**Kick-off: camera quadcopter for survey crews**

A monitoring start-up needs a heavy-lift electric quadcopter. Its crews watch building sites and shorelines with hired small aircraft that cannot carry its camera. The first ten must be flying with crews in four months; after that we build 50 a year.

**What it carries**
- A 1.5 kg camera gimbal, 160 mm across and 135 mm high, panning all round. It mounts by four M3 screws on a 30 mm square and takes 12 V, 2 A through a seven-pole GX12 plug.
- The customer's battery: 22.2 V, 16 Ah, 226 × 96 × 45 mm, 2.0 kg, with an AS150U plug. Crews change it without tools.
- Radios to suit the customer's ground station: 2.4 GHz control, 915 MHz telemetry, 5.8 GHz video.

**Targets**
- 20 minutes' hover with full payload on 80% of the charge.
- Thrust at least 1.75 times take-off weight, for gusts.
- Take-off mass up to 7.5 kg, so that one person carries it.
- At most 1.4 m across the turning propellers and 500 mm high, to stand in the crews' vans.
- A level landing at 1 m/s, fully loaded, bends nothing. Nor does a 10 N sideways knock at a foot or at the highest point.
- Works in dust, in strong sun at 40 °C and in light drizzle.
- Damaged landing gear or a propeller is changed on site in ten minutes with hand tools.
- No motor can start until somebody standing at the aircraft enables it.

**Money**
Build cost is to stay under USD 3,500 with battery, without camera.

**Means**
We have an assembly and electronics bench, printers, a lathe and a small mill. Regular suppliers do composites, moulding, casting, machining, sheet metal, extrusions, plastics forming, circuit boards and finishing.

## Design

## What 20 minutes demands

80% of 355 Wh is 284 Wh, so 20 minutes allows 850 W. I budget 4.5 kg without payload. The parts as finally sized add up to about 5.2 kg, so I work with 6.7 kg at take-off.

Each rotor then carries 16.4 N. Over an 18 inch disc (0.164 m²) the air moves at √(16.4 / (2 × 1.2 × 0.164)) = 6.5 m/s. That is 106 W ideal per rotor, and about 850 W for four at 50% overall efficiency. That just reaches the target, before the camera's own supply of up to 24 W.

## Four rotors inside 1.4 m

| Option | At the brief's limits | Verdict |
|---|---|---|
| Four 15 inch propellers | 850 × 18/15 = 1,020 W, 17 min | too short |
| Four 18 inch propellers | 850 + 24 = 874 W with the camera's supply, 19.5 min; 1,247 mm across | too short once the camera draws power |
| Six 400 mm propellers | 15% more disc area than four of 18 inch, but two more drives add about 0.8 kg: 940 W, 18 min | too short and dearer |
| **Four 20 inch propellers** | rotors 430 mm from the centre; 1,368 mm across; 100 mm between discs | chosen |

The propellers therefore measure 20 inches: 850 × 18/20 + 24 = 789 W gives 21.6 minutes. The price is arms 35 mm longer than 18 inch propellers need, and so about 1.5 times as flexible.

A quadcopter cannot fly home on three motors. I chose it for price and endurance, but a fall onto people at a building site stays an open hazard: the manual must forbid flight over them and have crews close off the ground below, as far to each side as the aircraft flies high. The customer must be asked whether crews can work that way; if not, it needs a parachute or more rotors.

## Stacking battery, camera and compass

| Choice | Alternative | Why it loses |
|---|---|---|
| Battery under the centre plates | on top | the hood would come off at every change, and battery current would run beside the compass |
| Two 1.2 mm centre plates, 30 mm apart | one 2.4 mm plate | the pair is some 500 times stiffer in bending while posts and clamps carry the shear |
| Four narrow legs | two long skids | skids cross the camera's view along both sides; each leg blocks only a strip about 30 mm wide |
| Aluminium frame | carbon | carbon saves about 40 g an arm, but it costs more and the mass limit doesn't need it |

From the ground up: a floor ring at 91 mm, four walls, a deck at 152 mm, the battery tray at 198 mm, and the centre plates round the arms, whose axis is at 276 mm. The gimbal's face is 148 mm up, so a 135 mm gimbal clears the ground by 13 mm and looks out under the floor ring. The ring leaves it 6 mm a side at the flats; the video coax takes some of that at one wall.

The GPS and compass stand on a mast, about 170 mm above the power board. The case's four screws are steel, so the compass must be calibrated with them in place.

## Lift, torque and current

| Per rotor | Needed | Available |
|---|---|---|
| Loaded hover, 3,400 rpm | 0.86 × (3,400/4,860)² = 0.42 N m | 0.58 N m rated |
| Hard climb, 4,860 rpm, 33 N | 27 A × 0.032 N m/A = 0.86 N m | 0.9 N m peak |
| Throttle limit, 4,950 rpm, 34 N | 28 A | 30 A motor, 40 A controller |

At equal thrust a 20 inch propeller turns at 0.81 of an 18 inch one's speed and takes 1.11 times its torque. At full throttle on a fresh pack an 18 inch propeller draws 29 A, and a 20 inch one would draw up to 29 × (20/18)⁵ = 49 A. That overloads the motor and can blow its controller's 40 A fuse in flight.

The autopilot's throttle limit therefore holds each motor to 0.9 / 0.032 = 28 A, and that for seconds only. Before the first flight I set it by rotor speed, 4,950 rpm on the tied-down aircraft, since at part throttle the battery's current reads lower than the motors'. It follows the pack's voltage, so that thrust holds as the charge falls; to be tested.

The propeller sits directly on a 300 rpm/V outrunner with two 686 bearings. Its nut pulls against a collar on the shaft, so the bearings carry thrust but not the nut's tension.

The arm is an octagonal 6063 tube, 25 mm across flats with a 1.5 mm wall. At the outer clamp's face, 40 N, more than the throttle limit lets a rotor lift, × 269.5 mm over 685 mm³ gives 16 MPa. Stiffness therefore decides the section. The flats seat the motor plates and stop the arm turning in its clamps.

## Keeping the frame off the rotors' beat

The rotors turn at 50 Hz in empty hover and 57 Hz loaded. On the shorter arms of 18 inch propellers I estimate the see-saw mode at 51 Hz, right on that beat, and the next at 83 Hz. With the rotors 35 mm further out an arm gives 1.5 times as much and the centre about 1.25 times, and the tips are 5% heavier. Most of the see-saw's give lies in the centre, so it comes to 51 / √(1.3 × 1.05) = 44 Hz, and the next to 83 / √(1.39 × 1.05) = 69 Hz.

That is 12% clear of empty hover and 21% clear of loaded hover, to be tested by tapping the first frame. The upper plate is a ring with an open middle, which keeps the lower one down. Modes from 69 Hz up are still crossed in climbs, and the see-saw in quick descents, so propellers must be balanced.

The autopilot floats as 45 g on four balls of 0.3 N/mm: √(1,200 / 0.045) / 2π = 26 Hz.

## A 1 m/s landing

Each leg takes 6.7 × 1² / 2 / 4 = 0.84 J. If it gives 3.7 mm, the peak is about 450 N. From mid-foot to the cleats is 222 mm, and the cleats are 52 mm apart in height, so each leg pulls the floor ring outward with 450 × 222/52 = 1.9 kN. That calls for 7075 in plates, legs and hips. Peaks are estimated at 410 MPa in the floor ring and 445 MPa at the deck posts, against a typical yield of 500; thin 7075 sheet is guaranteed only about 460.

## Making 50 a year without costly tools

| Pieces | Material | Process | What it asks of the shape |
|---|---|---|---|
| Centre, motor and keel plates, tray, deck, floor ring, hips, legs, autopilot plate | 7075-T6, 1.2 to 2 mm | laser, anodised | flat outlines; depth comes from posts |
| Walls | 6061-T6, 0.6 mm | laser | tabs, bonded in slots |
| Payload plate | 5052-H32, 2 mm | laser, bent | inside bend radius 2 mm |
| Arms; mast | 6063-T6; 7075-T6 | sawn, drilled | constant section |
| Cleats | 6061-T6 | sawn, drilled, tapped | flat bar |
| Clamp halves | 6061-T6 | milled | one profile for saddle and cap |
| Canopy | ASA | vacuum formed | every face looks upward |
| Bushes, runners, plug bracket, GPS case, mast socket, canopy bosses, antenna fittings | PA12 | powder printed | no tool, play at fits |
| Pads, seals, tapes | foam | cut | flat |
| Power board, lights | FR4 | etched, reflowed | six copper layers for the power board |

The canopy needs a forming tool, and the arms an extrusion die unless a stockist has the octagonal tube. Injection moulds for the small fittings would cost too much and come too late for the first ten.

Motors, propellers, controllers, radios, plugs, dampers, posts and screws are bought.

## Current paths and aerials

Hover draws 789/22.2 = 36 A and the throttle limit allows up to 4 × 28 = 112 A. The battery plug carries 70 A continuously, so the autopilot must limit sustained current. The power board gives each controller its own 40 A fuse and makes 5 V and 12 V. Motor leads run inside the arms, through bushes at the cut ends. Controllers unplug, so changing one needs no soldering.

Two control whips hang 45° downward on different headings, so each covers the other's blind side. Telemetry goes through the hood; the video patch looks down from the floor ring.

## Assembly and work in the field

1. Bond the walls to floor and deck; slide in and screw the finished legs.
2. Add the payload plate, the tray, and the lower plate with its electrics.
3. Clamp the arms one by one, then fit the upper plate with its avionics.
4. Fit hood and mast as one unit, then propellers, then battery.

Four screws free a leg and one nut a propeller. The battery lifts over a 4 mm lip and slides out once two straps are slack. A speed controller is slower to change: hood and upper plate come off first.

## Check against the brief

- **First ten in four months:** not shown; suppliers must give lead times for the canopy's tool, the arms' tube and the power board.
- **Gimbal, 1.5 kg, 160 × 135 mm, M3 on 30 mm:** fits as drawn, with 13 mm to the ground before the dampers sag. Its top passes 1.8 mm under the damper screws' heads, so sway in flight is to be tested. The dampers' sag, at rest and on landing, must be worked out from their stiffness.
- **12 V, 2 A through GX12:** wired; with 0.75 A of lights and video that makes 2.75 A of the converter's 3 A, so its derating under a hot hood must be worked out.
- **Given battery, changed without tools:** met; the bay takes 224 to 228 × 94 to 99 mm. A thicker pack, above 49 mm, won't fit.
- **Three radio bands:** fitted; range to be tested, and the ground station's protocols to be had from the customer.
- **20 minutes:** calculated at 21.6 at 6.7 kg with the camera drawing its full 24 W, where 18 inch propellers miss it at 19.5. It holds only up to about 7.05 kg: 765 × (7.05/6.7)^1.5 + 24 = 850 W; to be tested. With 12 W for lights, video and avionics, and 3% more rotor power in air at 40 °C, it is 765 × 1.03 + 36 = 824 W, 20.7 minutes.
- **Thrust:** 4 × 33 N against 66 N is 2.0 times, calculated; to be tested. It holds for gusts only, as its 4 × 27 = 108 A is above the plug's continuous 70 A.
- **Mass:** met, about 6.7 kg, though 0.7 kg over my own budget. The limit leaves 0.8 kg, but the 20 minutes leave only about 0.3 kg, and half that at 40 °C.
- **Size:** met, 1,368 mm across and 450 mm high.
- **Landing at 1 m/s:** to be tested; an estimated 445 of 460 MPa is too thin a margin, so the deck needs thicker sheet or doublers at its posts. The feet are bare plate ends, which can sink in sand until the gimbal touches; they need pads, which aren't drawn yet. A harder landing bends the deck.
- **10 N knock:** mast 119 MPa; a foot moves an estimated 3 mm; to be tested.
- **Dust, sun, drizzle:** to be tested. The hood is open below and the motors are ventilated. The payload socket's solder tail and the video transmitter's outer end lie beyond the hood's edge and need covers.
- **Ten-minute repairs:** to be tested; four screws or one nut.
- **Enabled at the aircraft:** a safety switch at the tail is wired to the autopilot; to be tested.
- **USD 3,500:** not costed; parts and work must be priced before release. Aluminium for carbon, four drives, laser-cut plates and printed fittings serve it.

design.py (build123d, millimetres) builds the pieces and their assembly, and ends with product, the parts list, where each made piece names the folder of its shop programs. Part 1 of 3:

FILE: design.py
"""Heavy-lift monitoring quadcopter: 860 mm X frame, 20 inch propellers, six-cell battery, 1.5 kg payload."""

import math

from build123d import *


# The airframe's own axes: X to the nose, Y to port. An arm's or a leg's: X outward from the centre.
HEADING = 135
ROTOR_R = 430
ARM_Z = 276

SHEET, TRAY_T, THICK, WALL_T = 1.2, 1.5, 2, 0.6
M3, M3_CORE, M3_CLEAR = 3, 2.5, 3.2
M4, M4_CLEAR = 4, 4.3
CLINCH_HOLE = 4.2  # for M3 self-clinching nuts and standoffs
POST_THREAD = 7.5
SLIM_POST_D, POST_D = 5, 6
CORNER_R, WINDOW_R = 2.5, 5

# The rotors hover at 50 Hz empty and 57 Hz loaded. The arms' see-saw mode lies at 44 Hz and their others from 69 Hz up, 12% clear below and 21% above
ARM_AF, ARM_WALL, ARM_EDGE_R = 25, 1.5, 2
ARM_ROOT, ARM_TIP = 108, 413
ARM_SCREWS, ARM_POST_HOLE = (355, 397), 5.1
BUSH_L, BUSH_WALL, BUSH_PLAY = 4, 1, 0.4

# Root clamps: bolts from below, at 0.8 N m, draw each cap down on the arm, which stays clamped when the upper plate is off
CLAMP_AT = (114, 157)
CLAMP_W, CLAMP_T, CLAMP_BOLT = 39, 7, 16
CLAMP_SPLIT, CLAMP_RELIEF = 1, 0.2  # the smallest tube is gripped before the halves meet, and the largest drops in
CENTRE_GAP = 30
# A dowel locates each saddle on the lower plate; the inner one also enters the tube and sets the rotor's radius
DOWEL_D, DOWEL_L, DOWEL_HOLE = 2, 6, 2.1

# Levels
LOWER_TOP = ARM_Z - CENTRE_GAP / 2
LOWER_Z = LOWER_TOP - SHEET
UPPER_Z = ARM_Z + CENTRE_GAP / 2
UPPER_TOP = UPPER_Z + SHEET
TRAY_POST, DECK_POST, WALL_H = 60, 45, 60
TRAY_TOP = LOWER_Z - TRAY_POST
TRAY_Z = TRAY_TOP - TRAY_T
DECK_TOP = TRAY_Z - DECK_POST
DECK_Z = DECK_TOP - SHEET
FLOOR_TOP = DECK_Z - WALL_H
FLOOR_Z = FLOOR_TOP - SHEET
KEEL_TOP, MOUNT_Z = ARM_Z - ARM_AF / 2, ARM_Z + ARM_AF / 2
MOTOR_Z = MOUNT_Z + THICK

# Motor mounts
MOUNT_R, MOUNT_TAIL_R = 31, 9
MOUNT_POST_AT = (13, 23)
MOTOR_PCD = 25
VENT_R, BASE_VENT, BELL_VENT, MOTOR_LEAD_PITCH = 13, (11.5, 5), (9, 5), 3.2  # cooling air passes plate, base, windings and bell
KEEL_OPENING = 22
LEAD_BUSH_WALL, VENT_PLAY = 0.8, 0.6

# Motor
MOTOR_D, MOTOR_CAN_TOP, MOTOR_TOP, MOTOR_TOP_D = 46, 31.5, 38.5, 35
PROP_SEAT, PROP_SEAT_D, ADAPTER_T = 42.5, 20, 1
SHAFT_D, SHAFT_TOP = 6, 57
# Inside the motor: 686 bearings, twelve teeth, fourteen N42SH magnets
BASE_T, BEARING_D, BEARING_W, BEARING_RACE, BEARING_Z = 5, 13, 5, 8.2, (3, 26)
STATOR_D, STATOR_BORE, STATOR_Z, STATOR_H, TEETH = 38, 16, 11, 16, 12
TOOTH_W, COIL_T, COIL_R, COIL_L = 3, 1.4, 11.2, 6.2
CAN_BORE, AIR_GAP, MAGNETS, MAGNET_T = 43.6, 0.4, 14, 1.5
BELL_T, CLIP_Z, CLIP_T = 5, 2, 0.7
# The propeller's nut draws the bell against a collar on the shaft, so its pull stays out of the bearings
COLLAR_D, COLLAR_T, COLLAR_Z = 8, 1.5, BEARING_Z[1] + BEARING_W

# The stock three-hole hub, a 4 mm bore and two 3 mm holes 12 mm apart: two pins drive it, one nut and a cover washer hold it
HUB_T, HUB_PIN_R, HUB_PIN_D, HUB_PIN_L, HUB_PLAY = 6, 6, 3, 4.5, 0.04
PROP_WASHER_D, PROP_WASHER_T = 18, 1.5

# Propeller, 20 x 6 inch. Rows: radius, leading edge, trailing edge, thickness, share of the hub's blunt section
PROP_PITCH = 152
BLADE = [(0, 12.5, -12.5, 5.5, 1), (14, 12.5, -12.5, 5.5, 1), (27, 13, -13.5, 5.2, 0.8), (44, 14.5, -18, 4.7, 0.3), (68, 16.5, -24, 4.1, 0),
         (100, 18, -28, 3.6, 0), (133, 18, -25.5, 3.2, 0), (167, 17.5, -21, 2.8, 0), (200, 16.5, -15.5, 2.3, 0), (224, 15, -11, 1.9, 0),
         (239, 12.5, -9, 1.5, 0), (249, 9, -7, 1.2, 0), (254, 2, -6, 0.9, 0)]

# Canopy: a spherical cap with two hollow scallops
DOME_R, DOME_TOP, RIM_Z = 242, 360, 294
SCALLOP_R, SCALLOP_Y, SCALLOP_Z = 197, 222, 439
CANOPY_WALL, CREASE_R = 1, 3.3
RIM_R, SCALLOP_EDGE_R, CANOPY_SKIRT = 165.8, 133.7, 8
CANOPY_BOSS_AT, CANOPY_BOSS_D, CANOPY_PAD_D = (136, 40), 10, 20
SEAL_W, SEAL_T, SEAL_ARC = 4, 3, 76
ANTENNA_SEAL = (8.5, 22, SEAL_T)

# Centre plates
LOBE_R, LOBE_HALF = 162, 23
WING_R, WING_HALF, WING_START, WAIST_R, WAIST_HALF = 105, 58, 147, 61, 21
WING_ROOT_R = 14
UPPER_END, UPPER_END_HALF = 145, 48
# The upper plate is a square ring from clamp to clamp, stiff when all arms bend together or sideways; its open middle keeps the see-saw mode under hover
RING_SIDE, RING_END, RUNG = 66, (86, 108), (19, 30)
CENTRE_POST_AT, WAIST_POST_AT, END_POST_AT = (25, 52), (48, 71), (107, 24)  # they carry the shear between the plates and keep the upper one from buckling

# Battery and tray
BATTERY, BATTERY_X = (226, 96, 45), 5
TRAY_L, TRAY_W, TRAY_CORNER, TRAY_EAR_R = 242, 124, 8, 9
TRAY_TAIL, TRAY_NOSE = BATTERY_X - TRAY_L / 2, BATTERY_X + TRAY_L / 2
TRAY_RUNG, TRAY_END_BAR = (60, 76), 8
TRAY_POST_AT = (78, 62)
DECK_POST_AT = (63, 57)  # beside the tray posts and over the walls
STRAP_W, STRAP_T, STRAP_X, STRAP_SLOT = 20, 1.5, 45, (24, 4)
KEEPER_Y, KEEPER_D, KEEPER_T = 30, 16, 2
# The pack slides on two runners between padded guides and drops behind a ramped lip at the nose, where the padded stop at the tail keeps it
# The bay takes packs of 224 to 228 by 94 to 99, up to 49 high
RUNNER_Y, RUNNER_T, SIDE_PLAY, END_PLAY = 40, 2, 3.5, 4.5
GUIDE_T, GUIDE_H, LIP_H, RAMP_L = 2, 12, 4, 8
GUIDE_PAD, GUIDE_PAD_X, STOP_PAD = (30, 10, 5), 85, (10, 10, 6)
GUIDE_Y, LIP_X, STOP_X = BATTERY[1] / 2 + SIDE_PLAY, BATTERY_X + BATTERY[0] / 2, BATTERY_X - BATTERY[0] / 2 - END_PLAY
# Nylon grows more than the tray: each runner lies on acrylic foam tape, its nose peg fixes it, and its tail peg runs in a slot
RUNNER_PEG_AT, RUNNER_PEG_HOLE, RUNNER_PEG_SLOT, RUNNER_TAPE_T = (95, 45), 4, 6.5, 1
RUNNER_Z = TRAY_TOP + RUNNER_TAPE_T
BATTERY_Z = RUNNER_Z + RUNNER_T

# Underframe
DECK_AF, DECK_CORNER = 186, 115
DECK_SLOT_X, DECK_SLOT = 76, (40, 5)
WALL_AT, WALL_L, WALL_TAB = 89.5, 131, 20
WALL_TABS = (-47, 0, 47)  # beside the hips and under the deck's post, where a landing's load goes in and out
WALL_NOTCH = (6, 7.5)  # each corner lets a cleat's screw and its key pass
HIP_NOSE = [(152, 102), (165, 122), (160, 139)]
HIP_SCREWS = [(134, 140), (154, 132), (142, 113)]
# Two cleats tie each pair of hips and are screwed to deck and floor. Each hip's tab runs in an open slot of the deck, so four screws free a whole leg
HIP_ROOT, HIP_TAB, TAB_PLAY, TAB_LEAD = 103, 6, 0.2, 0.5
HIP_SIDE_PLAY = 0.6  # in each slot, since the sawn cleats set how far apart the tabs stand
CLEAT_R, CLEAT, CLEAT_SCREW, CLEAT_TAP, CLEAT_DRILL, DRILL_POINT = 109, (6, 8), 4, 5.6, 6.4, 0.75
DECK_OPENING, FLOOR_OPENING = (112, 134, 116), (172, 192, 192)  # between the walls, along X, along Y

# Legs
LEG_GAP, LEG_ROOT, TOE_R, HEEL_R = 25, 119, 353, 309
LEG_BACK_CENTRE = (41, -212)
LEG_BELLY = [(221, 73), (LEG_ROOT, 108)]
LEG_POST_ANGLES, LEG_POST_INSET = (38, 46.5, 54, 61.5, 69), 5
LEG_BACK_R = math.dist(LEG_BACK_CENTRE, (TOE_R, 0))

# Payload mount: the plate stands on four dampers, and its cranked arms carry the gimbal's face down under the deck
# A gimbal 160 across and 135 high pans freely there, with 3.5 to sway and 13 to the ground; its camera looks out under the floor ring
DAMPER_AT, DAMPER_D, DAMPER_H, DAMPER_THREAD = (47, 47), 15, 30, 6
GIMBAL_AT, PAYLOAD_HUB = (15, 15), 44  # a gimbal's four M3 on a 30 mm square, driven from above through the tray's window with the battery out
CRANK_AT, CRANK_W, BEND_R = 49, 18, 2
PAYLOAD_Z, DAMPER_TOP = DECK_Z - 4, DECK_TOP + DAMPER_H
PAYLOAD_DROP, PAYLOAD_REACH = DAMPER_TOP - PAYLOAD_Z, math.hypot(*DAMPER_AT)
# GX12 socket in the deck's starboard corner: its mouth looks down past the gimbal, and the plug comes up through the floor ring
PAYLOAD_SOCKET_AT, PAYLOAD_SOCKET_D, PAYLOAD_SOCKET_L, PAYLOAD_SOCKET_BACK = (0, -94), 12, 10, (2, 3)

# GPS mast and antennas
MAST_X, MAST_D, MAST_WALL = -127, 5, 1
MAST_BORE, MAST_LEAD_D = 5.3, 3.5
# A pin at each end of the mast, toward the nose, and a key in the case keep the compass's heading
MAST_PIN_D, MAST_PIN_L, MAST_PIN_HOLE, MAST_PIN_IN, GPS_KEY = 1.5, 4, 1.6, 4, (4, 3)
GPS_W, GPS_Z, GPS_TOP, GPS_R = 47, 438, 450, 4
GPS_WALL, GPS_SCREW, GPS_BOARD_W, GPS_BOARD_Z, GPS_BOARD_T = 1.5, 17.5, 42, 3, 1.2
SOCKET_D, SOCKET_SPIGOT, SOCKET_FLOOR = 11, 9, 2
MAST_Z = UPPER_TOP + SOCKET_FLOOR
ANTENNA_AT, ANTENNA_D, ANTENNA_TOP = (-42, 9), 10, 412
TOWER_D, TOWER_H, TOWER_FOOT_T, TOWER_SCREW, SMA_D = 14, 48, 3, 12, 6.35  # SMA bulkhead, 1/4-36
VIDEO, VIDEO_Y, VIDEO_SCREW = (36, 40, 21), 80, 12
VIDEO_PORTS, VIDEO_PORT_Y, VIDEO_COAX_Z = (0, -9), 68, 12
PATCH_AT, PATCH, PATCH_FEED = (-76, 59.5), (18, 18, 1.6), 8
# The receiver's two whips hang out and down from the upper plate, at the nose and to starboard, nearly square to each other; each covers the other's blind side
WHIPS, WHIP_DIP, WHIP_D, WHIP_L = [((124, 56), 45), ((0, -76), -90)], 45, 3, 90
HOLDER, HOLDER_SCREW, HOLDER_NECK, HOLDER_ROOT, WHIP_SEAT = (8, 19, 7), 6.5, (7, 20), (-3, -6), 6

# Electrics
ESC_R, ESC_L, RADIO_L, RECEIVER_L, UNIT_W, UNIT_H = 74, 38, 52, 44, 25, 11
RADIO_X, RECEIVER_X, BUZZER_X = -80, 81, 56
TAPE, LIGHT_TAPE, DAMPING_PAD = (36, 20, 2), (28, 10, 1), (12, 12, 4)
TIE_W, TIE_T = 3.6, 1
AUTOPILOT = (56, 40, 16)
BALL_AT, BALL_D, BALL_H, BALL_NECK = (25, 15), 10, 10, 5  # 45 g on four balls of 0.3 N/mm swing at 26 Hz, well under the rotors' speeds
AUTOPILOT_PORTS, AUTOPILOT_PORT_Z = (-18, -6, 6, 18), 8
BOARD_T, BOARD_SPACER = 1.6, 12  # so high that the plugs' leads pass over the controllers
BOARD_X, BOARD_Y, BOARD_ARM_HALF, BOARD_BEVEL = 86, 57, 20, 6
BOARD_END_HOLE, BOARD_SIDE_HOLE = (81, 15), 27
BOARD_Z = LOWER_Z + BOARD_SPACER
BOARD_TOP = BOARD_Z + BOARD_T
TERMINAL_AT, TERMINAL, TERMINAL_THREAD, TERMINAL_PITCH, TERMINAL_HOLE = (66, 7), (10, 10, 7), 6.6, 4.43, 1.85  # M4 board terminal
LUG_T, LUG_L, LUG_BARREL_D, LUG_BARREL_Z, LUG_SPLAY = 1, 17, 6.5, 1.6, 30
CONE_WASHER_D, CONE_WASHER_T, CONE_WASHER_H = 9, 1, 1.2  # DIN 6796, 1.3 high when free; 1.2 N m on the screw presses it with 1.5 kN
XT60_R, XT60_PITCH, XT60_HOLE, XT60_AXIS = 20, 7.2, 2.7, 4.2
XT60_BODY, XT60_NOSE, XT60_FACE, XT60_NOSE_L, XT60_PLUG_L = (15.5, 8), (13.8, 6.4), 7.7, 7.7, 16
LOOP_R, LOOP_OUT, LOOP_IN, LOOP_SIDE, LOOP_RISE = 15, 77, 39, 39, 3  # each controller's leads lie in a slack loop, 120 and 165 mm long
SIGNAL_LOOP = (7, 28, 33, 47)  # its signal pair lies in a slack loop under the board, between these X and these Y
LOOM_AT, SIGNAL_AT, LIGHT_SOCKET_AT = (-3, 44), (16.5, 41), (12, 53.5)
LIGHT, LIGHT_R = (30, 12), 135
BRACKET, BRACKET_WALL, BRACKET_CHEEK, BRACKET_SLEEVE = (23, 51, 20), 7, 3, 9
MAIN_PLUG, MAIN_PLUG_SCREW = (27, 14), 17.5
BULLET_D, BULLET_L, BULLET_BODY, BULLET_PITCH, BULLET_Z, PLUG_GRIP = 3.5, 6, (5, 7), 5.5, 6.5, 0.04
COUPLER, COUPLER_PITCH = (10, 22, 6), 11
SWITCH_AT, SWITCH_D, GPS_LEAD_Y = (-126, 23), 7, -22
GROMMET_HOLE, GROMMET_BORE, COAX_AT = 14, 11, (-28, 80)  # a six-pole JST-GH plug, 9.7 across its corners, passes


def corners(x, y):
    return [(x, y), (-x, y), (-x, -y), (x, -y)]


def turned(point, angle):
    c, s = math.cos(math.radians(angle)), math.sin(math.radians(angle))
    return point[0] * c - point[1] * s, point[0] * s + point[1] * c


def on_arms(*points):
    return [turned(p, 45 + 90 * k) for k in range(4) for p in points]


def on_legs(*points):
    return [turned(p, 90 * k) for k in range(4) for p in points]


def four_ways(quarter):
    """An outline that is symmetric about X and Y, from its points between +X and +Y."""
    half = quarter + [(-x, y) for x, y in reversed(quarter)]
    return half + [(-x, -y) for x, y in half]


CLAMP_BOLTS = on_arms(*[(r, s * CLAMP_BOLT) for r in CLAMP_AT for s in (1, -1)])
CENTRE_POSTS = corners(*CENTRE_POST_AT) + corners(*WAIST_POST_AT) + corners(*END_POST_AT)
COUPLER_AT = (-END_POST_AT[0], -COUPLER_PITCH / 2)
BOARD_HOLES = corners(*BOARD_END_HOLE) + [(0, BOARD_SIDE_HOLE), (0, -BOARD_SIDE_HOLE)]
TERMINALS = corners(*TERMINAL_AT)[::3]
MOTOR_SCREWS = [turned((MOTOR_PCD / 2, 0), 45 + 90 * k) for k in range(4)]
MOUNT_POSTS = [(MOUNT_POST_AT[0], s * MOUNT_POST_AT[1]) for s in (1, -1)]
ARM_POSTS = [(r - ROTOR_R, 0) for r in ARM_SCREWS]
LEG_POSTS = [tuple(c + d for c, d in zip(LEG_BACK_CENTRE, turned((LEG_BACK_R - LEG_POST_INSET, 0), a))) for a in LEG_POST_ANGLES]
CLEATS = [(CLEAT_R, FLOOR_TOP + CLEAT[1] / 2), (CLEAT_R, DECK_Z - CLEAT[1] / 2)]
CLEAT_L = LEG_GAP + 2 * SHEET
CLEAT_SCREWS = on_legs((CLEAT_R, CLEAT_SCREW), (CLEAT_R, -CLEAT_SCREW))
STRAP_SLOTS = corners(STRAP_X, (BATTERY[1] + STRAP_T) / 2)
NOSE_PEGS, TAIL_PEGS = corners(*RUNNER_PEG_AT)[::3], corners(*RUNNER_PEG_AT)[1:3]
VIDEO_SCREWS = [(s * VIDEO_SCREW, VIDEO_Y) for s in (1, -1)]
TOWER_SCREWS = [(ANTENNA_AT[0], ANTENNA_AT[1] + s * TOWER_SCREW) for s in (1, -1)]
GPS_GROMMET = (MAST_X, GPS_LEAD_Y)
HOLDER_SCREWS = [(x + dx, y + dy) for (x, y), heading in WHIPS for dx, dy in (turned((0, s * HOLDER_SCREW), heading) for s in (1, -1))]
MAST_PINS = (MAST_Z + MAST_PIN_IN, GPS_Z - MAST_PIN_IN)
TIE_Y = (UNIT_W + TIE_T) / 2
UP = (Align.CENTER, Align.CENTER, Align.MIN)
DOWN = (Align.CENTER, Align.CENTER, Align.MAX)


def turned_profile(*points):
    """A half section in the XZ plane from (radius, height) points, to be revolved about Z."""
    with BuildSketch(Plane.XZ) as profile:
        Polygon(*points, align=None)
    return profile.sketch


def drilled_and_tapped(tap, drill):
    """The room of a blind M3 hole that runs from z = 0 along +Z."""
    with BuildPart() as hole:
        revolve(turned_profile((0, 0), (M3 / 2, 0), (M3 / 2, tap), (M3_CORE / 2, tap), (M3_CORE / 2, drill), (0, drill + DRILL_POINT)), Axis.Z)
    return hole.part


def windows(*outlines):
    """Lightening windows with round corners, mirrored about X and Y."""
    with BuildSketch() as cut:
        for outline in outlines:
            Polygon(*outline, align=None)
        mirror(about=Plane.XZ)
        mirror(about=Plane.YZ)
        fillet(cut.vertices(), WINDOW_R)
    return cut.sketch


def octagon(across_flats, edge_r):
    with BuildSketch() as section:
        RegularPolygon(across_flats / 2, 8, major_radius=False, rotation=22.5)
        fillet(section.vertices(), edge_r)
    return section.sketch


# ---------------------------------------------------------------- canopy

def dome(wall):
    """The canopy's body, a wall's thickness under its outside, with the rim's plane at z = 0."""
    with BuildPart() as body:
        with Locations(Pos(0, 0, DOME_TOP - DOME_R - RIM_Z) * Rot(0, 90, 0)):
            Sphere(DOME_R - wall)
        split(bisect_by=Plane.XY.offset(-CANOPY_SKIRT))
        for side in (1, -1):
            with Locations(Pos(0, side * SCALLOP_Y, SCALLOP_Z - RIM_Z) * Rot(0, 90, 0)):
                Sphere(SCALLOP_R + wall, mode=Mode.SUBTRACT)
        fillet([e for e in body.edges() if e.bounding_box().size.Z > 10], CREASE_R - wall)
    return body.part


def make_canopy():
    outside, inside = dome(0), dome(CANOPY_WALL)
    with BuildPart() as canopy:
        add(outside)
        split(bisect_by=Plane.XY)
        add(inside, mode=Mode.SUBTRACT)
        with BuildSketch(Plane.XY.offset(-1)):  # the trimmed rim, and the holes for mast and antenna
            Circle(RIM_R)
            with Locations((0, SCALLOP_Y), (0, -SCALLOP_Y)):
                Circle(SCALLOP_EDGE_R, mode=Mode.SUBTRACT)
            with Locations((MAST_X, 0)):
                Circle(MAST_D / 2 + 0.5, mode=Mode.SUBTRACT)
            with Locations(ANTENNA_AT):
                Circle(ANTENNA_D / 2 + 0.5, mode=Mode.SUBTRACT)
        extrude(amount=DOME_TOP, mode=Mode.INTERSECT)
    return canopy.part


def under_dome(x):
    """The canopy's hollow, less a glue line, for a piece that stands on the upper plate x from the centre."""
    with BuildPart() as hollow:
        with Locations(Pos(-x, 0, DOME_TOP - DOME_R - UPPER_TOP) * Rot(90, 0, 0) * Rot(0, 0, 90)):
            Sphere(DOME_R - CANOPY_WALL - 0.1)
    return hollow.part


def make_canopy_boss():  # glued under the dome; its insert takes a screw from below
    hollow = under_dome(math.hypot(*CANOPY_BOSS_AT))
    with BuildPart() as boss:
        revolve(turned_profile((0, 0), (CANOPY_BOSS_D / 2, 0), (CANOPY_BOSS_D / 2, 5), (CANOPY_PAD_D / 2, 11), (CANOPY_PAD_D / 2, 32), (0, 32)), Axis.Z)
        add(hollow, mode=Mode.INTERSECT)
        Cylinder(2, 8, align=UP, mode=Mode.SUBTRACT)
    return boss.part


def make_antenna_seal():  # sponge washer, stuck under the dome; it grips the antenna and keeps rain off the boards
    return ring(*ANTENNA_SEAL)


def make_canopy_seal():  # sponge strip, squeezed by a third under the scallop's edge against drips and buzzing; the hood is open below
    with BuildPart() as seal:
        with BuildSketch():
            with BuildLine(mode=Mode.PRIVATE) as path:
                CenterArc((0, SCALLOP_EDGE_R), SCALLOP_EDGE_R + SEAL_W / 2, 270 - SEAL_ARC / 2, SEAL_ARC)
            SlotArc(path.edge(), SEAL_W)
        extrude(amount=SEAL_T)
    return seal.part


# ---------------------------------------------------------------- centre frame

def from_wing_root(vertex):
    return math.dist((abs(vertex.X), abs(vertex.Y)), turned((WING_R, WAIST_HALF), 45))


def make_lower_plate():
    lightening = windows([(26, 0), (75, 0), (75, 49)], [(87, 0), (101, 0), (101, 58), (87, 55)])
    with BuildPart() as plate:
        with BuildSketch() as outline:
            arm = [(WING_R, -WING_HALF), (WING_START, -LOBE_HALF), (LOBE_R, -LOBE_HALF), (LOBE_R, LOBE_HALF), (WING_START, LOBE_HALF),
                   (WING_R, WING_HALF), (WING_R, WAIST_HALF), (WAIST_R, WAIST_HALF)]
            Polygon(*four_ways([turned(p, 45) for p in arm]), align=None)
            fillet(outline.vertices().sort_by(from_wing_root)[4:], 4)
            fillet(outline.vertices().sort_by(from_wing_root)[:4], WING_ROOT_R)
            with Locations(*CLAMP_BOLTS, *CENTRE_POSTS, *corners(*TRAY_POST_AT)):
                Circle(M3_CLEAR / 2, mode=Mode.SUBTRACT)
            with Locations(*on_arms(*[(r, 0) for r in CLAMP_AT])):
                Circle(DOWEL_HOLE / 2, mode=Mode.SUBTRACT)
            with Locations(*BOARD_HOLES):
                Circle(CLINCH_HOLE / 2, mode=Mode.SUBTRACT)
            with PolarLocations(ESC_R, 4, 45):  # slots for the controllers' ties
                with Locations((0, TIE_Y), (0, -TIE_Y)):
                    SlotOverall(TIE_W + 2.4, 2.4, mode=Mode.SUBTRACT)
            add(lightening, mode=Mode.SUBTRACT)
            Circle(17, mode=Mode.SUBTRACT)  # cooling air for the power board
            with PolarLocations(41, 4, 45):
                SlotOverall(30, 16, mode=Mode.SUBTRACT)
        extrude(amount=SHEET)
    return plate.part


def make_upper_plate():
    inner, outer = RING_END
    lightening = windows([(0, 0), (RUNG[0], 0), (RUNG[0], RING_SIDE), (0, RING_SIDE)],
                         [(RUNG[1], 28), (inner, 20), (inner, RING_SIDE - 10), (inner - 10, RING_SIDE), (RUNG[1], RING_SIDE)],
                         [(outer, 31), (128, 31), (128, 42), (outer, 62)])
    with BuildPart() as plate:
        with BuildSketch() as outline:
            lobe = [turned((LOBE_R, s), 45) for s in (-LOBE_HALF, LOBE_HALF + 3)]
            Polygon(*four_ways([(UPPER_END, UPPER_END_HALF), (UPPER_END - 26, UPPER_END_HALF + 22), *lobe]), align=None)
            with Locations((0, SCALLOP_Y), (0, -SCALLOP_Y)):
                Circle(SCALLOP_EDGE_R, mode=Mode.SUBTRACT)
            fillet(outline.vertices(), CORNER_R)
            with Locations(*CLAMP_BOLTS, *CENTRE_POSTS, *corners(*CANOPY_BOSS_AT), *TOWER_SCREWS):
                Circle(M3_CLEAR / 2, mode=Mode.SUBTRACT)
            with Locations(*HOLDER_SCREWS):
                Circle(1.25, mode=Mode.SUBTRACT)
            with Locations(*corners(*BALL_AT)):
                Circle(BALL_NECK / 2, mode=Mode.SUBTRACT)
            with Locations(GPS_GROMMET):
                Circle(GROMMET_HOLE / 2, mode=Mode.SUBTRACT)
            with Locations((MAST_X, 0)):
                Circle(SOCKET_D / 2 + 0.2, mode=Mode.SUBTRACT)
            with Locations(SWITCH_AT):
                Circle(SWITCH_D / 2 + 0.1, mode=Mode.SUBTRACT)
            with Locations((RADIO_X, 0), (RECEIVER_X, 0)):
                with Locations((TIE_Y, 0), (-TIE_Y, 0)):
                    SlotOverall(TIE_W + 2.4, 2.4, rotation=90, mode=Mode.SUBTRACT)
            add(lightening, mode=Mode.SUBTRACT)
            with Locations((126, 0)):
                RectangleRounded(26, 50, WINDOW_R, mode=Mode.SUBTRACT)
            with PolarLocations(sum(CLAMP_AT) / 2, 4, 45):
                RectangleRounded(28, 24, WINDOW_R, mode=Mode.SUBTRACT)
        extrude(amount=SHEET)
    return plate.part


def make_autopilot_plate():  # floats on the four damping balls
    with BuildPart() as plate:
        with BuildSketch() as outline:
            Rectangle(*TAPE[:2])
            for at in corners(*BALL_AT)[:2]:
                SlotCenterPoint((0, 0), at, BALL_D)
            fillet([v for v in outline.vertices() if abs(v.X) < TAPE[0] / 2 + 0.01], CORNER_R)
            with Locations(*corners(*BALL_AT)):
                Circle(BALL_NECK / 2, mode=Mode.SUBTRACT)
        extrude(amount=SHEET)
    return plate.part


def clamp_half(hole):  # the tube's axis is Z; it bears on the two slanted flats
    flat, slant = ARM_AF / 2 + CLAMP_RELIEF, ARM_AF / math.sqrt(2)
    with BuildPart() as clamp:
        with BuildSketch() as section:
            with Locations((0, CLAMP_SPLIT / 2)):
                Rectangle(CLAMP_W, (CENTRE_GAP - CLAMP_SPLIT) / 2, align=(Align.CENTER, Align.MIN))
            fillet(section.vertices(), 0.5)
            with BuildSketch(mode=Mode.SUBTRACT) as notch:
                Polygon(*four_ways([(flat, slant - flat), (slant - flat, flat)]), align=None)
                fillet(notch.vertices(), 2.2)
        extrude(amount=CLAMP_T / 2, both=True)
        with BuildSketch(Plane.XZ):
            with Locations((CLAMP_BOLT, 0), (-CLAMP_BOLT, 0)):
                Circle(hole / 2)
        extrude(amount=CENTRE_GAP, both=True, mode=Mode.SUBTRACT)
    return clamp.part


def make_clamp_saddle():
    blank = clamp_half(M3_CLEAR)
    with BuildPart() as saddle:
        add(blank)
        with Locations(Rot(90, 0, 0)):
            Cylinder(DOWEL_D / 2, 2 * CENTRE_GAP, mode=Mode.SUBTRACT)
    return saddle.part


def make_clamp_cap():  # tapped through, for the clamp bolt from below and the upper plate's screw from above
    return clamp_half(M3)


def make_plug_bracket():  # bonded on the two front posts; it holds the battery socket ahead of them, which leaves the leads room to bow
    reach, width, height = BRACKET
    posts = [(0, END_POST_AT[1]), (0, -END_POST_AT[1])]
    with BuildPart() as bracket:
        with BuildSketch() as frame:
            Rectangle(reach, width, align=(Align.MIN, Align.CENTER))
            Rectangle(2 * (reach - BRACKET_WALL), width - 2 * BRACKET_CHEEK, mode=Mode.SUBTRACT)
            fillet([v for v in frame.vertices() if v.X > 0.01], CORNER_R)
        extrude(amount=height / 2, both=True)
        with Locations(*posts):
            Cylinder(BRACKET_SLEEVE / 2, CENTRE_GAP)
            Cylinder(SLIM_POST_D / 2 + 0.15, CENTRE_GAP, mode=Mode.SUBTRACT)
        with BuildSketch(Plane.YZ.offset(reach)):
            RectangleRounded(MAIN_PLUG[0] + 0.6, MAIN_PLUG[1] + 0.6, 1)
            with Locations((MAIN_PLUG_SCREW, 0), (-MAIN_PLUG_SCREW, 0)):
                Circle(1.15)
        extrude(amount=-BRACKET_WALL, mode=Mode.SUBTRACT)
    return bracket.part


# ---------------------------------------------------------------- arms and rotors

def make_arm():  # x is the distance from the aircraft's centre
    outside, inside = octagon(ARM_AF, ARM_EDGE_R), octagon(ARM_AF - 2 * ARM_WALL, ARM_EDGE_R - ARM_WALL)
    with BuildPart() as arm:
        with BuildSketch(Plane.YZ.offset(ARM_ROOT)):
            add(outside)
            add(inside, mode=Mode.SUBTRACT)
        extrude(amount=ARM_TIP - ARM_ROOT)
        with Locations(*[(r, 0) for r in ARM_SCREWS]):  # posts pass right through and are bonded in, so no screw bears on the tube
            Cylinder(ARM_POST_HOLE / 2, 2 * ARM_AF, mode=Mode.SUBTRACT)
        with Locations((CLAMP_AT[0], 0)):
            Cylinder(DOWEL_HOLE / 2, ARM_AF, align=DOWN, mode=Mode.SUBTRACT)
    return arm.part


def make_arm_bush():  # keeps the phase leads off the tube's sawn edge
    spigot = ARM_AF - 2 * ARM_WALL - BUSH_PLAY
    flange, outside, bore = (octagon(size, ARM_EDGE_R) for size in (ARM_AF - BUSH_PLAY, spigot, spigot - 2 * BUSH_WALL))
    with BuildPart() as bush:
        extrude(flange, amount=BUSH_WALL)
        extrude(outside, amount=-BUSH_L)
        extrude(bore, amount=BUSH_L, both=True, mode=Mode.SUBTRACT)
    return bush.part


def teardrop():
    tail = ARM_POSTS[0][0]
    lean = math.degrees(math.acos((MOUNT_R - MOUNT_TAIL_R) / -tail))
    x, y = turned((-1, 0), -lean)
    with BuildSketch() as outline:
        with BuildLine():
            head = ThreePointArc((MOUNT_R * x, MOUNT_R * y), (MOUNT_R, 0), (MOUNT_R * x, -MOUNT_R * y))
            end = ThreePointArc((tail + MOUNT_TAIL_R * x, MOUNT_TAIL_R * y), (tail - MOUNT_TAIL_R, 0), (tail + MOUNT_TAIL_R * x, -MOUNT_TAIL_R * y))
            Line(head @ 0, end @ 0)
            Line(head @ 1, end @ 1)
        make_face()
        with Locations(*ARM_POSTS, *MOUNT_POSTS):
            Circle(M3_CLEAR / 2, mode=Mode.SUBTRACT)
    return outline.sketch


def make_motor_plate():
    blank = teardrop()
    with BuildPart() as plate:
        with BuildSketch():
            add(blank)
            with Locations(*MOTOR_SCREWS):
                Circle(M3_CLEAR / 2, mode=Mode.SUBTRACT)
            Circle(5, mode=Mode.SUBTRACT)  # clears the shaft's end
            with PolarLocations(VENT_R, 4):  # under the motor's vents; the inner one takes the phase leads' bush
                SlotOverall(*[size + VENT_PLAY for size in BASE_VENT], rotation=90, mode=Mode.SUBTRACT)
            with Locations((-VENT_R, 0)):
                SlotOverall(*[size + VENT_PLAY + 2 * LEAD_BUSH_WALL for size in BASE_VENT], rotation=90, mode=Mode.SUBTRACT)
        extrude(amount=THICK)
    return plate.part


def make_lead_bush():  # keeps the phase leads off the motor plate's edge; their plugs pass it singly
    bore = [size + VENT_PLAY - 0.2 for size in BASE_VENT]
    with BuildPart() as bush:
        with BuildSketch():
            SlotOverall(*[size + 2 * LEAD_BUSH_WALL for size in bore], rotation=90)
            SlotOverall(*bore, rotation=90, mode=Mode.SUBTRACT)
        extrude(amount=-THICK)
    return bush.part


def make_keel_plate():
    blank = teardrop()
    with BuildPart() as plate:
        with BuildSketch():
            add(blank)
            Circle(KEEL_OPENING / 2, mode=Mode.SUBTRACT)
        extrude(amount=SHEET)
    return plate.part


def make_motor_base():
    low, high, race = BEARING_Z[0] + BEARING_W, BEARING_Z[1], BEARING_D / 2
    with BuildPart() as base:
        revolve(turned_profile((race, 0), (MOTOR_D / 2, 0), (MOTOR_D / 2, BASE_T), (9, BASE_T), (9, STATOR_Z), (STATOR_BORE / 2, STATOR_Z), (STATOR_BORE / 2, high + BEARING_W),
                               (race, high + BEARING_W), (race, high), (race - 1, high), (race - 1, low), (race, low)), Axis.Z)
        with BuildSketch():
            with Locations(*MOTOR_SCREWS):
                Circle(M3 / 2)
            with PolarLocations(VENT_R, 4):
                SlotOverall(*BASE_VENT, rotation=90)
        extrude(amount=BASE_T, mode=Mode.SUBTRACT)
    return base.part


def make_motor_stator():
    with BuildPart() as stator:
        with BuildSketch():
            Circle(STATOR_D / 2)
            Circle(STATOR_D / 2 - 1.2, mode=Mode.SUBTRACT)
            with PolarLocations(STATOR_D / 2, TEETH, 180 / TEETH):
                Rectangle(4, 2, mode=Mode.SUBTRACT)
            with PolarLocations(STATOR_D / 4, TEETH):
                Rectangle(STATOR_D / 2 - 1, TOOTH_W)
            Circle(10)
            Circle(STATOR_BORE / 2, mode=Mode.SUBTRACT)
        extrude(amount=STATOR_H)
    return stator.part


def make_motor_winding():  # twelve coils and the ring that connects them
    with BuildPart(mode=Mode.PRIVATE) as coil:
        with BuildSketch(Plane.YZ.offset(COIL_R)):
            with Locations((0, STATOR_H / 2)):
                SlotOverall(STATOR_H + 6, TOOTH_W + 2 * COIL_T, rotation=90)
                Rectangle(TOOTH_W, STATOR_H, mode=Mode.SUBTRACT)
        extrude(amount=COIL_L)
    with BuildPart() as winding:
        revolve(turned_profile((11.5, -3.5), (14.5, -3.5), (14.5, -2), (11.5, -2)), Axis.Z)
        with PolarLocations(0, TEETH):
            add(coil.part)
    return winding.part


def make_motor_can():  # steel flux ring, thicker behind its magnets
    with BuildPart() as can:
        with BuildSketch(Plane.XY.offset(STATOR_Z)):
            Circle(CAN_BORE / 2)
            Circle(STATOR_D / 2 + AIR_GAP, mode=Mode.SUBTRACT)
            with PolarLocations(STATOR_D / 2 + AIR_GAP, MAGNETS):
                Rectangle(2 * MAGNET_T, 2, mode=Mode.SUBTRACT)
        extrude(amount=STATOR_H)
        revolve(turned_profile((CAN_BORE / 2 - 0.05, BASE_T + 0.6), (MOTOR_D / 2, BASE_T + 0.6), (MOTOR_D / 2, MOTOR_CAN_TOP), (CAN_BORE / 2, MOTOR_CAN_TOP),
                               (CAN_BORE / 2, MOTOR_CAN_TOP - 2.5), (CAN_BORE / 2 - 0.05, MOTOR_CAN_TOP - 2.5)), Axis.Z)
    return can.part


def bell_vents():
    with BuildSketch() as vents:
        with PolarLocations(VENT_R, 6, 30):
            SlotOverall(*BELL_VENT, rotation=90)
    return vents.sketch


def make_motor_bell():
    under, hub, vents = MOTOR_TOP - BELL_T, COLLAR_Z + COLLAR_T, bell_vents()
    with BuildPart() as bell:
        revolve(turned_profile((SHAFT_D / 2, hub), (COLLAR_D / 2, hub), (COLLAR_D / 2, under), (18.5, under), (20.5, MOTOR_CAN_TOP), (20.5, MOTOR_CAN_TOP - 2), (CAN_BORE / 2, MOTOR_CAN_TOP - 2),
                               (CAN_BORE / 2, MOTOR_CAN_TOP), (MOTOR_D / 2, MOTOR_CAN_TOP), (MOTOR_D / 2 - 1.5, MOTOR_CAN_TOP + 3.5), (MOTOR_TOP_D / 2, MOTOR_TOP), (SHAFT_D / 2, MOTOR_TOP)), Axis.Z)
        extrude(vents, amount=MOTOR_TOP, mode=Mode.SUBTRACT)
    return bell.part


def make_motor_adapter():  # the propeller's seat lies inside the vents, which its flange leaves open
    seat, vents = PROP_SEAT - MOTOR_TOP, bell_vents()
    with BuildPart() as adapter:
        revolve(turned_profile((SHAFT_D / 2, 0), (MOTOR_TOP_D / 2, 0), (MOTOR_TOP_D / 2, ADAPTER_T), (PROP_SEAT_D / 2, ADAPTER_T), (PROP_SEAT_D / 2, seat), (SHAFT_D / 2, seat)), Axis.Z)
        extrude(vents, amount=ADAPTER_T, mode=Mode.SUBTRACT)
        with PolarLocations(HUB_PIN_R, 2):
            Cylinder(HUB_PIN_D / 2 - HUB_PLAY, seat + HUB_PIN_L, align=UP)
        chamfer(adapter.edges().group_by(Axis.Z)[-1], 0.4)
    return adapter.part


def make_motor_shaft():
    r, stud, shoulder = SHAFT_D / 2, M4 / 2, PROP_SEAT - 0.5
    with BuildPart() as shaft:
        revolve(turned_profile((0, 0.8), (r, 0.8), (r, CLIP_Z), (r - 0.5, CLIP_Z), (r - 0.5, CLIP_Z + CLIP_T), (r, CLIP_Z + CLIP_T), (r, COLLAR_Z),
                               (COLLAR_D / 2, COLLAR_Z), (COLLAR_D / 2, COLLAR_Z + COLLAR_T), (r, COLLAR_Z + COLLAR_T), (r, shoulder),
                               (stud, shoulder), (stud, SHAFT_TOP - 0.5), (stud - 0.5, SHAFT_TOP), (0, SHAFT_TOP)), Axis.Z)
    return shaft.part


def ring(bore, outside, height):
    with BuildPart() as part:
        with BuildSketch():
            Circle(outside / 2)
            Circle(bore / 2, mode=Mode.SUBTRACT)
        extrude(amount=height)
    return part.part


def make_motor_clip():
    with BuildPart() as clip:
        with BuildSketch():
            Circle(5)
            Circle(SHAFT_D / 2 - 0.5, mode=Mode.SUBTRACT)
            Rectangle(6, 4, align=(Align.MIN, Align.CENTER), mode=Mode.SUBTRACT)
        extrude(amount=CLIP_T)
    return clip.part


def blade_section(row, side, hand):
    """The section at one row, on the blade along +X (side 1) or -X. hand 1 lifts when it turns anticlockwise."""
    r, lead, trail, thick, blunt = row
    chord = lead - trail
    slope = min(PROP_PITCH / (2 * math.pi * max(r, 1)), 0.27) * (1 - blunt)
    edges = []
    for face in (1, -1):
        points = []
        for k in range(11):
            t = (1 - math.cos(math.pi * k / 10)) / 2
            foil = 1.3 * math.sqrt(t) * (1 - t) + 0.12 * math.sqrt(t * (1 - t)) * t
            hub = 0.5 * (1 - abs(2 * t - 1) ** 8) ** 0.4
            camber = 0.12 * chord * t * (1 - t) * (1 - blunt)
            y = lead - t * chord
            points.append(Vector(side * r, side * hand * y, HUB_T - 2.75 + (y - lead / 3) * slope + camber + face * thick * (blunt * hub + (1 - blunt) * foil)))
        edges.append(Edge.make_spline(points[::side * face], parameters=list(range(11))))
    return Wire(edges)


def propeller(hand):
    sections = [blade_section(row, -1, hand) for row in BLADE[:0:-1]] + [blade_section(row, 1, hand) for row in BLADE]
    with BuildPart() as prop:
        add(Solid.make_loft(sections))
        Cylinder(PROP_SEAT_D / 2, HUB_T + 0.2, align=UP)
        with Locations((0, 0, HUB_T)):
            Cylinder(PROP_WASHER_D / 2 + 0.2, 1, align=UP, mode=Mode.SUBTRACT)
            Hole(M4 / 2 + HUB_PLAY)
            with PolarLocations(HUB_PIN_R, 2):
                Hole(HUB_PIN_D / 2)
    return prop.part


def make_propeller_ccw():
    return propeller(1)


def make_propeller_cw():
    return propeller(-1)


# ---------------------------------------------------------------- battery tray, underframe and legs

def make_tray():
    inner, outer = TRAY_RUNG
    with BuildPart() as tray:
        with BuildSketch() as outline:
            with Locations((BATTERY_X, 0)):
                Rectangle(TRAY_L, TRAY_W)
            chamfer(outline.vertices(), TRAY_CORNER)
            with Locations(*corners(*TRAY_POST_AT)):
                Circle(TRAY_EAR_R)
            fillet([v for v in outline.vertices() if abs(v.Y) <= TRAY_W / 2 + 0.01], CORNER_R)
            with Locations(*corners(*TRAY_POST_AT), *corners(*DECK_POST_AT)):
                Circle(M3_CLEAR / 2, mode=Mode.SUBTRACT)
            with Locations(*NOSE_PEGS):
                Circle(RUNNER_PEG_HOLE / 2, mode=Mode.SUBTRACT)
            with Locations(*TAIL_PEGS):
                SlotOverall(RUNNER_PEG_SLOT, RUNNER_PEG_HOLE, mode=Mode.SUBTRACT)
            with Locations(*STRAP_SLOTS):
                SlotOverall(*STRAP_SLOT, mode=Mode.SUBTRACT)
            for start, end in ((TRAY_TAIL + TRAY_END_BAR, -outer), (-inner, inner), (outer, TRAY_NOSE - TRAY_END_BAR)):
                with Locations(((start + end) / 2, 0)):
                    RectangleRounded(end - start, 2 * RUNNER_Y, WINDOW_R, mode=Mode.SUBTRACT)
        extrude(amount=TRAY_T)
    return tray.part


def make_port_runner():  # z = 0 is the top of its tape
    lip, stop, outside = RUNNER_T + LIP_H, RUNNER_T + GUIDE_H, GUIDE_Y + GUIDE_T
    with BuildPart() as runner:
        with BuildSketch(Plane.XZ.offset(-RUNNER_Y)):
            Polygon((TRAY_TAIL, 0), (LIP_X + RAMP_L, 0), (LIP_X + RAMP_L, 1), (LIP_X + 1.5, lip), (LIP_X, lip), (LIP_X, RUNNER_T),
                    (STOP_X, RUNNER_T), (STOP_X, stop), (STOP_X - GUIDE_T, stop), (TRAY_TAIL, RUNNER_T), align=None)
        extrude(amount=RUNNER_Y - outside)
        with BuildSketch():  # the guide, flared toward the nose
            Polygon((STOP_X, GUIDE_Y), (LIP_X - RAMP_L, GUIDE_Y), (LIP_X, GUIDE_Y + GUIDE_T / 2), (LIP_X, outside), (STOP_X, outside), align=None)
        extrude(amount=stop)
        with BuildSketch():
            with Locations(*STRAP_SLOTS[:2]):
                SlotOverall(*STRAP_SLOT)
        extrude(amount=RUNNER_T, mode=Mode.SUBTRACT)
        with Locations(NOSE_PEGS[0], TAIL_PEGS[0]):
            Cone(RUNNER_PEG_HOLE / 2 - 0.3, RUNNER_PEG_HOLE / 2 - 0.1, RUNNER_TAPE_T + TRAY_T, align=DOWN)
    return runner.part


def make_starboard_runner():
    port = make_port_runner()
    with BuildPart() as runner:
        mirror(port, about=Plane.XZ)
    return runner.part


def make_runner_tape():  # as it lies to port; it is turned over for starboard
    with BuildPart() as tape:
        with BuildSketch():
            with Locations((BATTERY_X, RUNNER_Y)):
                RectangleRounded(TRAY_L, GUIDE_Y + GUIDE_T - RUNNER_Y, CORNER_R, align=(Align.CENTER, Align.MIN))
            with Locations(*STRAP_SLOTS[:2]):
                SlotOverall(*STRAP_SLOT, mode=Mode.SUBTRACT)
            with Locations(NOSE_PEGS[0], TAIL_PEGS[0]):
                SlotOverall(RUNNER_PEG_SLOT + 1, RUNNER_PEG_HOLE + 1, mode=Mode.SUBTRACT)
        extrude(amount=RUNNER_TAPE_T)
    return tape.part


def slotted_octagon(across, length, width):
    """Outline of deck and floor, with the opening for the gimbal, the cleats' holes and the slots for the walls' tabs."""
    with BuildSketch() as plate:
        Rectangle(DECK_AF, DECK_AF, rotation=45)
        Rectangle(2 * DECK_CORNER, 2 * DECK_CORNER, mode=Mode.INTERSECT)
        fillet(plate.vertices(), CORNER_R)
        with BuildSketch(mode=Mode.SUBTRACT) as opening:
            Rectangle(across, across, rotation=45)
            Rectangle(length, width, mode=Mode.INTERSECT)
            fillet(opening.vertices(), 4 * WINDOW_R)
        with PolarLocations(WALL_AT, 4, 45):
            with Locations(*[(0, y) for y in WALL_TABS]):
                Rectangle(SHEET, WALL_TAB + TAB_PLAY, mode=Mode.SUBTRACT)
        with Locations(*CLEAT_SCREWS):
            Circle(M3_CLEAR / 2, mode=Mode.SUBTRACT)
    return plate.sketch


def make_deck():
    blank = slotted_octagon(*DECK_OPENING)
    with BuildPart() as deck:
        with BuildSketch():
            add(blank)
            with Locations(*corners(*DECK_POST_AT), *VIDEO_SCREWS):
                Circle(M3_CLEAR / 2, mode=Mode.SUBTRACT)
            with Locations(*corners(*DAMPER_AT)):
                Circle(M4_CLEAR / 2, mode=Mode.SUBTRACT)
            with Locations(COAX_AT):
                Circle(GROMMET_HOLE / 2, mode=Mode.SUBTRACT)
            with Locations(PAYLOAD_SOCKET_AT):
                Circle(PAYLOAD_SOCKET_D / 2 + 0.1, mode=Mode.SUBTRACT)
            with PolarLocations(CLEAT_R - (HIP_TAB + TAB_PLAY) / 2, 4):  # for the hips' tabs; their ends stop a leg with its holes in line
                with GridLocations(1, CLEAT_L + SHEET, 1, 2):
                    Rectangle(2 * HIP_TAB, SHEET + HIP_SIDE_PLAY, align=(Align.MIN, Align.CENTER), mode=Mode.SUBTRACT)
            with Locations((DECK_SLOT_X, 0), (-DECK_SLOT_X, 0)):
                SlotOverall(*DECK_SLOT, rotation=90, mode=Mode.SUBTRACT)
        extrude(amount=SHEET)
    return deck.part


def make_floor_ring():
    blank = slotted_octagon(*FLOOR_OPENING)
    with BuildPart() as floor:
        extrude(blank, amount=SHEET)
    return floor.part


def with_tabs(outline, places, width, bottom, top):
    """A plate's outline with a chamfered tab at each place, which reaches from bottom to top."""
    with BuildSketch() as tab:
        Rectangle(width, top - bottom)
        chamfer(tab.vertices(), TAB_LEAD)
    with BuildSketch() as plate:
        Polygon(*outline, align=None)
        with Locations(*[(x, (bottom + top) / 2) for x in places]):
            add(tab.sketch)
    return plate.sketch


def make_wall():
    blank = with_tabs([(-WALL_L / 2, 0), (WALL_L / 2, 0), (WALL_L / 2, WALL_H), (-WALL_L / 2, WALL_H)], WALL_TABS, WALL_TAB, -SHEET, WALL_H + SHEET)
    with BuildPart() as wall:
        with BuildSketch():
            add(blank)
            with Locations(*[(x, WALL_H / 2 + y) for x, y in corners(WALL_L / 2, WALL_H / 2)]):
                RectangleRounded(2 * WALL_NOTCH[0], 2 * WALL_NOTCH[1], CORNER_R, mode=Mode.SUBTRACT)
        extrude(amount=WALL_T)
    return wall.part


def make_hip_plate():  # x is the distance from the aircraft's centre, y the height above the ground
    blank = with_tabs([(HIP_ROOT, FLOOR_TOP), (DECK_CORNER + 1, FLOOR_TOP), *HIP_NOSE, (DECK_CORNER + 4, DECK_Z), (HIP_ROOT, DECK_Z)], (CLEAT_R,), HIP_TAB, DECK_Z - HIP_TAB, DECK_TOP)
    with BuildPart() as hip:
        with BuildSketch() as outline:
            add(blank)
            fillet([v for v in outline.vertices() if v.X > DECK_CORNER + 5], 4)
            with Locations(*HIP_SCREWS, *CLEATS):
                Circle(M3_CLEAR / 2, mode=Mode.SUBTRACT)
        extrude(amount=SHEET)
    return hip.part


def make_cleat():  # Z runs from hip to hip
    hole = drilled_and_tapped(CLEAT_TAP, CLEAT_DRILL)
    with BuildPart() as cleat:
        Box(*CLEAT, CLEAT_L)
        with Locations(Pos(0, 0, -CLEAT_L / 2), Pos(0, 0, CLEAT_L / 2) * Rot(180, 0, 0)):
            add(hole, mode=Mode.SUBTRACT)
        with Locations(*[Pos(0, 0, s * CLEAT_SCREW) * Rot(90, 0, 0) for s in (1, -1)]):
            Cylinder(M3 / 2, CLEAT[1], mode=Mode.SUBTRACT)
    return cleat.part

def make_leg_plate():  # x is the distance from the aircraft's centre, y the height above the ground
    shoulder = (LEG_ROOT, LEG_BACK_CENTRE[1] + math.sqrt(LEG_BACK_R ** 2 - (LEG_ROOT - LEG_BACK_CENTRE[0]) ** 2))
    with BuildPart() as leg:
        with BuildSketch() as outline:
            with BuildLine():
                Line((HEEL_R, 0), (TOE_R, 0))
                RadiusArc((TOE_R, 0), shoulder, -LEG_BACK_R)
                Line(shoulder, LEG_BELLY[-1])
                ThreePointArc((HEEL_R, 0), *LEG_BELLY)
            make_face()
            fillet(outline.vertices(), 0.8)
            with Locations(*LEG_POSTS, *HIP_SCREWS):
                Circle(M3_CLEAR / 2, mode=Mode.SUBTRACT)
        extrude(amount=SHEET)
    return leg.part


# ---------------------------------------------------------------- payload mount

def payload_outline(reach):
    """Hub and four arms, with the dampers' holes so far from the centre."""
    ends = on_arms((reach, 0))
    with BuildSketch() as outline:
        Rectangle(PAYLOAD_HUB, PAYLOAD_HUB)
        for end in ends[:2]:
            SlotCenterPoint((0, 0), end, CRANK_W)
        fillet([v for v in outline.vertices() if max(abs(v.X), abs(v.Y)) < PAYLOAD_HUB / 2 + 0.01], 2 * WINDOW_R)
        with Locations(*ends):
            Circle(M4_CLEAR / 2, mode=Mode.SUBTRACT)
        with Locations(*corners(*GIMBAL_AT)):
            Circle(M3_CLEAR / 2, mode=Mode.SUBTRACT)
        Circle(12, mode=Mode.SUBTRACT)
    return outline.sketch


def make_payload_plate():  # z = 0 is the gimbal's face
    plan, end = payload_outline(PAYLOAD_REACH), PAYLOAD_REACH + CRANK_W
    inside, outside, top = CRANK_AT - THICK / 2, CRANK_AT + THICK / 2, PAYLOAD_DROP + THICK
    with BuildPart(mode=Mode.PRIVATE) as crank:
        with BuildSketch(Plane.XZ):
            with BuildLine():
                for face, radii in (([(0, 0), (outside, 0), (outside, PAYLOAD_DROP), (end, PAYLOAD_DROP)], (BEND_R + THICK, BEND_R)),
                                    ([(0, THICK), (inside, THICK), (inside, top), (end, top)], (BEND_R, BEND_R + THICK))):
                    FilletPolyline(*face, radius=radii)
                Line((0, 0), (0, THICK))
                Line((end, PAYLOAD_DROP), (end, top))
            make_face()
        extrude(amount=PAYLOAD_HUB / 2, both=True)
    with BuildPart() as plate:
        with PolarLocations(0, 4, 45):
            add(crank.part)
        extrude(plan, amount=top, mode=Mode.INTERSECT)
    return plate.part


# ---------------------------------------------------------------- mast and antenna

def pin_hole(z):
    """The room of a mast pin, from the axis toward the nose."""
    with BuildPart() as hole:
        with Locations(Pos(0, 0, z) * Rot(0, 90, 0)):
            Cylinder(MAST_PIN_HOLE / 2, SOCKET_D, align=UP)
    return hole.part


def make_mast():
    tube, holes = ring(MAST_D - 2 * MAST_WALL, MAST_D, GPS_Z - MAST_Z), [pin_hole(z - MAST_Z) for z in MAST_PINS]
    with BuildPart() as mast:
        add(tube)
        add(holes, mode=Mode.SUBTRACT)
    return mast.part


def make_mast_socket():  # glued under the dome, where it seals the mast's hole; its tapered spigot finds the upper plate, at z = 0
    r, flare, bore, way = SOCKET_D / 2, CANOPY_PAD_D / 2, MAST_BORE / 2, MAST_LEAD_D / 2
    hollow, hole = under_dome(MAST_X), pin_hole(MAST_PINS[0] - UPPER_TOP)
    with BuildPart() as socket:
        revolve(turned_profile((way, -SOCKET_SPIGOT), (way + 1, -SOCKET_SPIGOT), (r, -2), (r, 17), (flare, 22), (flare, 42), (bore, 42), (bore, SOCKET_FLOOR), (way, SOCKET_FLOOR)), Axis.Z)
        add(hollow, mode=Mode.INTERSECT)
        add(hole, mode=Mode.SUBTRACT)
    return socket.part


def make_gps_base():
    inner, hole = GPS_W - 2 * GPS_WALL - 0.6, pin_hole(-MAST_PIN_IN)
    with BuildPart() as base:
        with BuildSketch():
            RectangleRounded(inner, inner, GPS_R - GPS_WALL)
        extrude(amount=GPS_WALL)
        with Locations(*corners(GPS_SCREW, GPS_SCREW)):
            Cylinder(2.8, GPS_BOARD_Z, align=UP)
            Cylinder(1.25, GPS_BOARD_Z, align=UP, mode=Mode.SUBTRACT)
        with Locations(((GPS_BOARD_W - GPS_KEY[1]) / 2, 0)):
            Box(GPS_KEY[1] - 0.6, GPS_KEY[0] - 0.6, GPS_BOARD_Z + GPS_BOARD_T, align=UP)
        Cone(4, 5.5, 8, align=DOWN)
        Cylinder(MAST_BORE / 2, 8, align=DOWN, mode=Mode.SUBTRACT)
        Cylinder(MAST_LEAD_D / 2, GPS_WALL, align=UP, mode=Mode.SUBTRACT)
        add(hole, mode=Mode.SUBTRACT)
    return base.part


def make_gps_lid():
    height, boss = GPS_TOP - GPS_Z, GPS_BOARD_Z + GPS_BOARD_T
    with BuildPart() as lid:
        with BuildSketch():
            RectangleRounded(GPS_W, GPS_W, GPS_R)
        extrude(amount=height)
        fillet(lid.edges().group_by(Axis.Z)[-1], 2)
        with BuildSketch():
            RectangleRounded(GPS_W - 2 * GPS_WALL, GPS_W - 2 * GPS_WALL, GPS_R - GPS_WALL)
        extrude(amount=height - GPS_WALL, mode=Mode.SUBTRACT)
        with Locations(*[(x, y, boss) for x, y in corners(GPS_SCREW, GPS_SCREW)]):
            Cylinder(2.6, height - GPS_WALL - boss, align=UP)
            Cylinder(0.85, height - GPS_WALL - boss, align=UP, mode=Mode.SUBTRACT)
    return lid.part


def make_antenna_tower():
    with BuildPart() as tower:
        with BuildSketch():
            SlotCenterToCenter(2 * TOWER_SCREW, TOWER_D, rotation=90)
            with Locations((0, TOWER_SCREW), (0, -TOWER_SCREW)):
                Circle(1.7, mode=Mode.SUBTRACT)
        extrude(amount=TOWER_FOOT_T)
        Cylinder(TOWER_D / 2 - 0.2, TOWER_H, align=UP)
        Cylinder(4.9, TOWER_H - 2, align=UP, mode=Mode.SUBTRACT)
        Cylinder(SMA_D / 2 + 0.2, TOWER_H, align=UP, mode=Mode.SUBTRACT)
        with BuildSketch(Plane.YZ):
            with Locations((0, 12)):
                SlotOverall(16, 6, rotation=90)
        extrude(amount=-TOWER_D, mode=Mode.SUBTRACT)
    return tower.part


def whip_axis():
    """In the holder's coordinates, with Z along the whip."""
    return Pos(HOLDER_ROOT[0], 0, HOLDER_ROOT[1]) * Rot(0, 90 + WHIP_DIP, 0)


def make_whip_holder():  # z = 0 is the underside of the upper plate
    with BuildPart() as holder:
        with BuildSketch():
            RectangleRounded(*HOLDER[:2], CORNER_R)
            with Locations((0, HOLDER_SCREW), (0, -HOLDER_SCREW)):
                Circle(0.85, mode=Mode.SUBTRACT)
        extrude(amount=-HOLDER[2])
        with Locations(whip_axis()):
            Cylinder(HOLDER_NECK[0] / 2, HOLDER_NECK[1], align=UP)
            Cylinder(WHIP_D / 2 - 0.2, 2 * WHIP_SEAT, mode=Mode.SUBTRACT)  # the coax and its plug pass
        with Locations(whip_axis() * Pos(0, 0, WHIP_SEAT)):
            Cylinder(WHIP_D / 2 + 0.15, HOLDER_NECK[1], align=UP, mode=Mode.SUBTRACT)
    return holder.part


# ---------------------------------------------------------------- boards and pads

def make_power_board():
    with BuildPart() as board:
        with BuildSketch() as outline:
            w, step = BOARD_ARM_HALF, BOARD_ARM_HALF + BOARD_BEVEL
            Polygon(*four_ways([(BOARD_X, w), (step, w), (w, step), (w, BOARD_Y)]), align=None)
            fillet(outline.vertices(), 2)
            with Locations(*BOARD_HOLES):
                Circle(M3_CLEAR / 2, mode=Mode.SUBTRACT)
            with Locations(*TERMINALS):
                with GridLocations(TERMINAL_PITCH, TERMINAL_PITCH, 3, 3):
                    Circle(TERMINAL_HOLE / 2, mode=Mode.SUBTRACT)
            with Locations(*on_arms((XT60_R, XT60_PITCH / 2), (XT60_R, -XT60_PITCH / 2))):
                Circle(XT60_HOLE / 2, mode=Mode.SUBTRACT)
        extrude(amount=BOARD_T)
    return board.part


def make_light_board():
    with BuildPart() as board:
        with BuildSketch():
            RectangleRounded(*LIGHT, 2)
        extrude(amount=BOARD_T)
    return board.part


def pad(length, width, thickness, corner_r=2):
    with BuildPart() as cut:
        with BuildSketch():
            RectangleRounded(length, width, corner_r)
        extrude(amount=thickness)
    return cut.part


def make_mounting_tape():
    return pad(*TAPE)


def make_light_tape():
    return pad(*LIGHT_TAPE)


def make_damping_pad():
    return pad(*DAMPING_PAD)


def make_guide_pad():
    return pad(*GUIDE_PAD)


def make_stop_pad():
    return pad(*STOP_PAD)


# ---------------------------------------------------------------- bought parts

def hex_key(across_flats, depth, top):
    with BuildPart() as key:
        with BuildSketch(Plane.XY.offset(top)):
            RegularPolygon(across_flats / 2, 6, major_radius=False)
        extrude(amount=-depth)
    return key.part
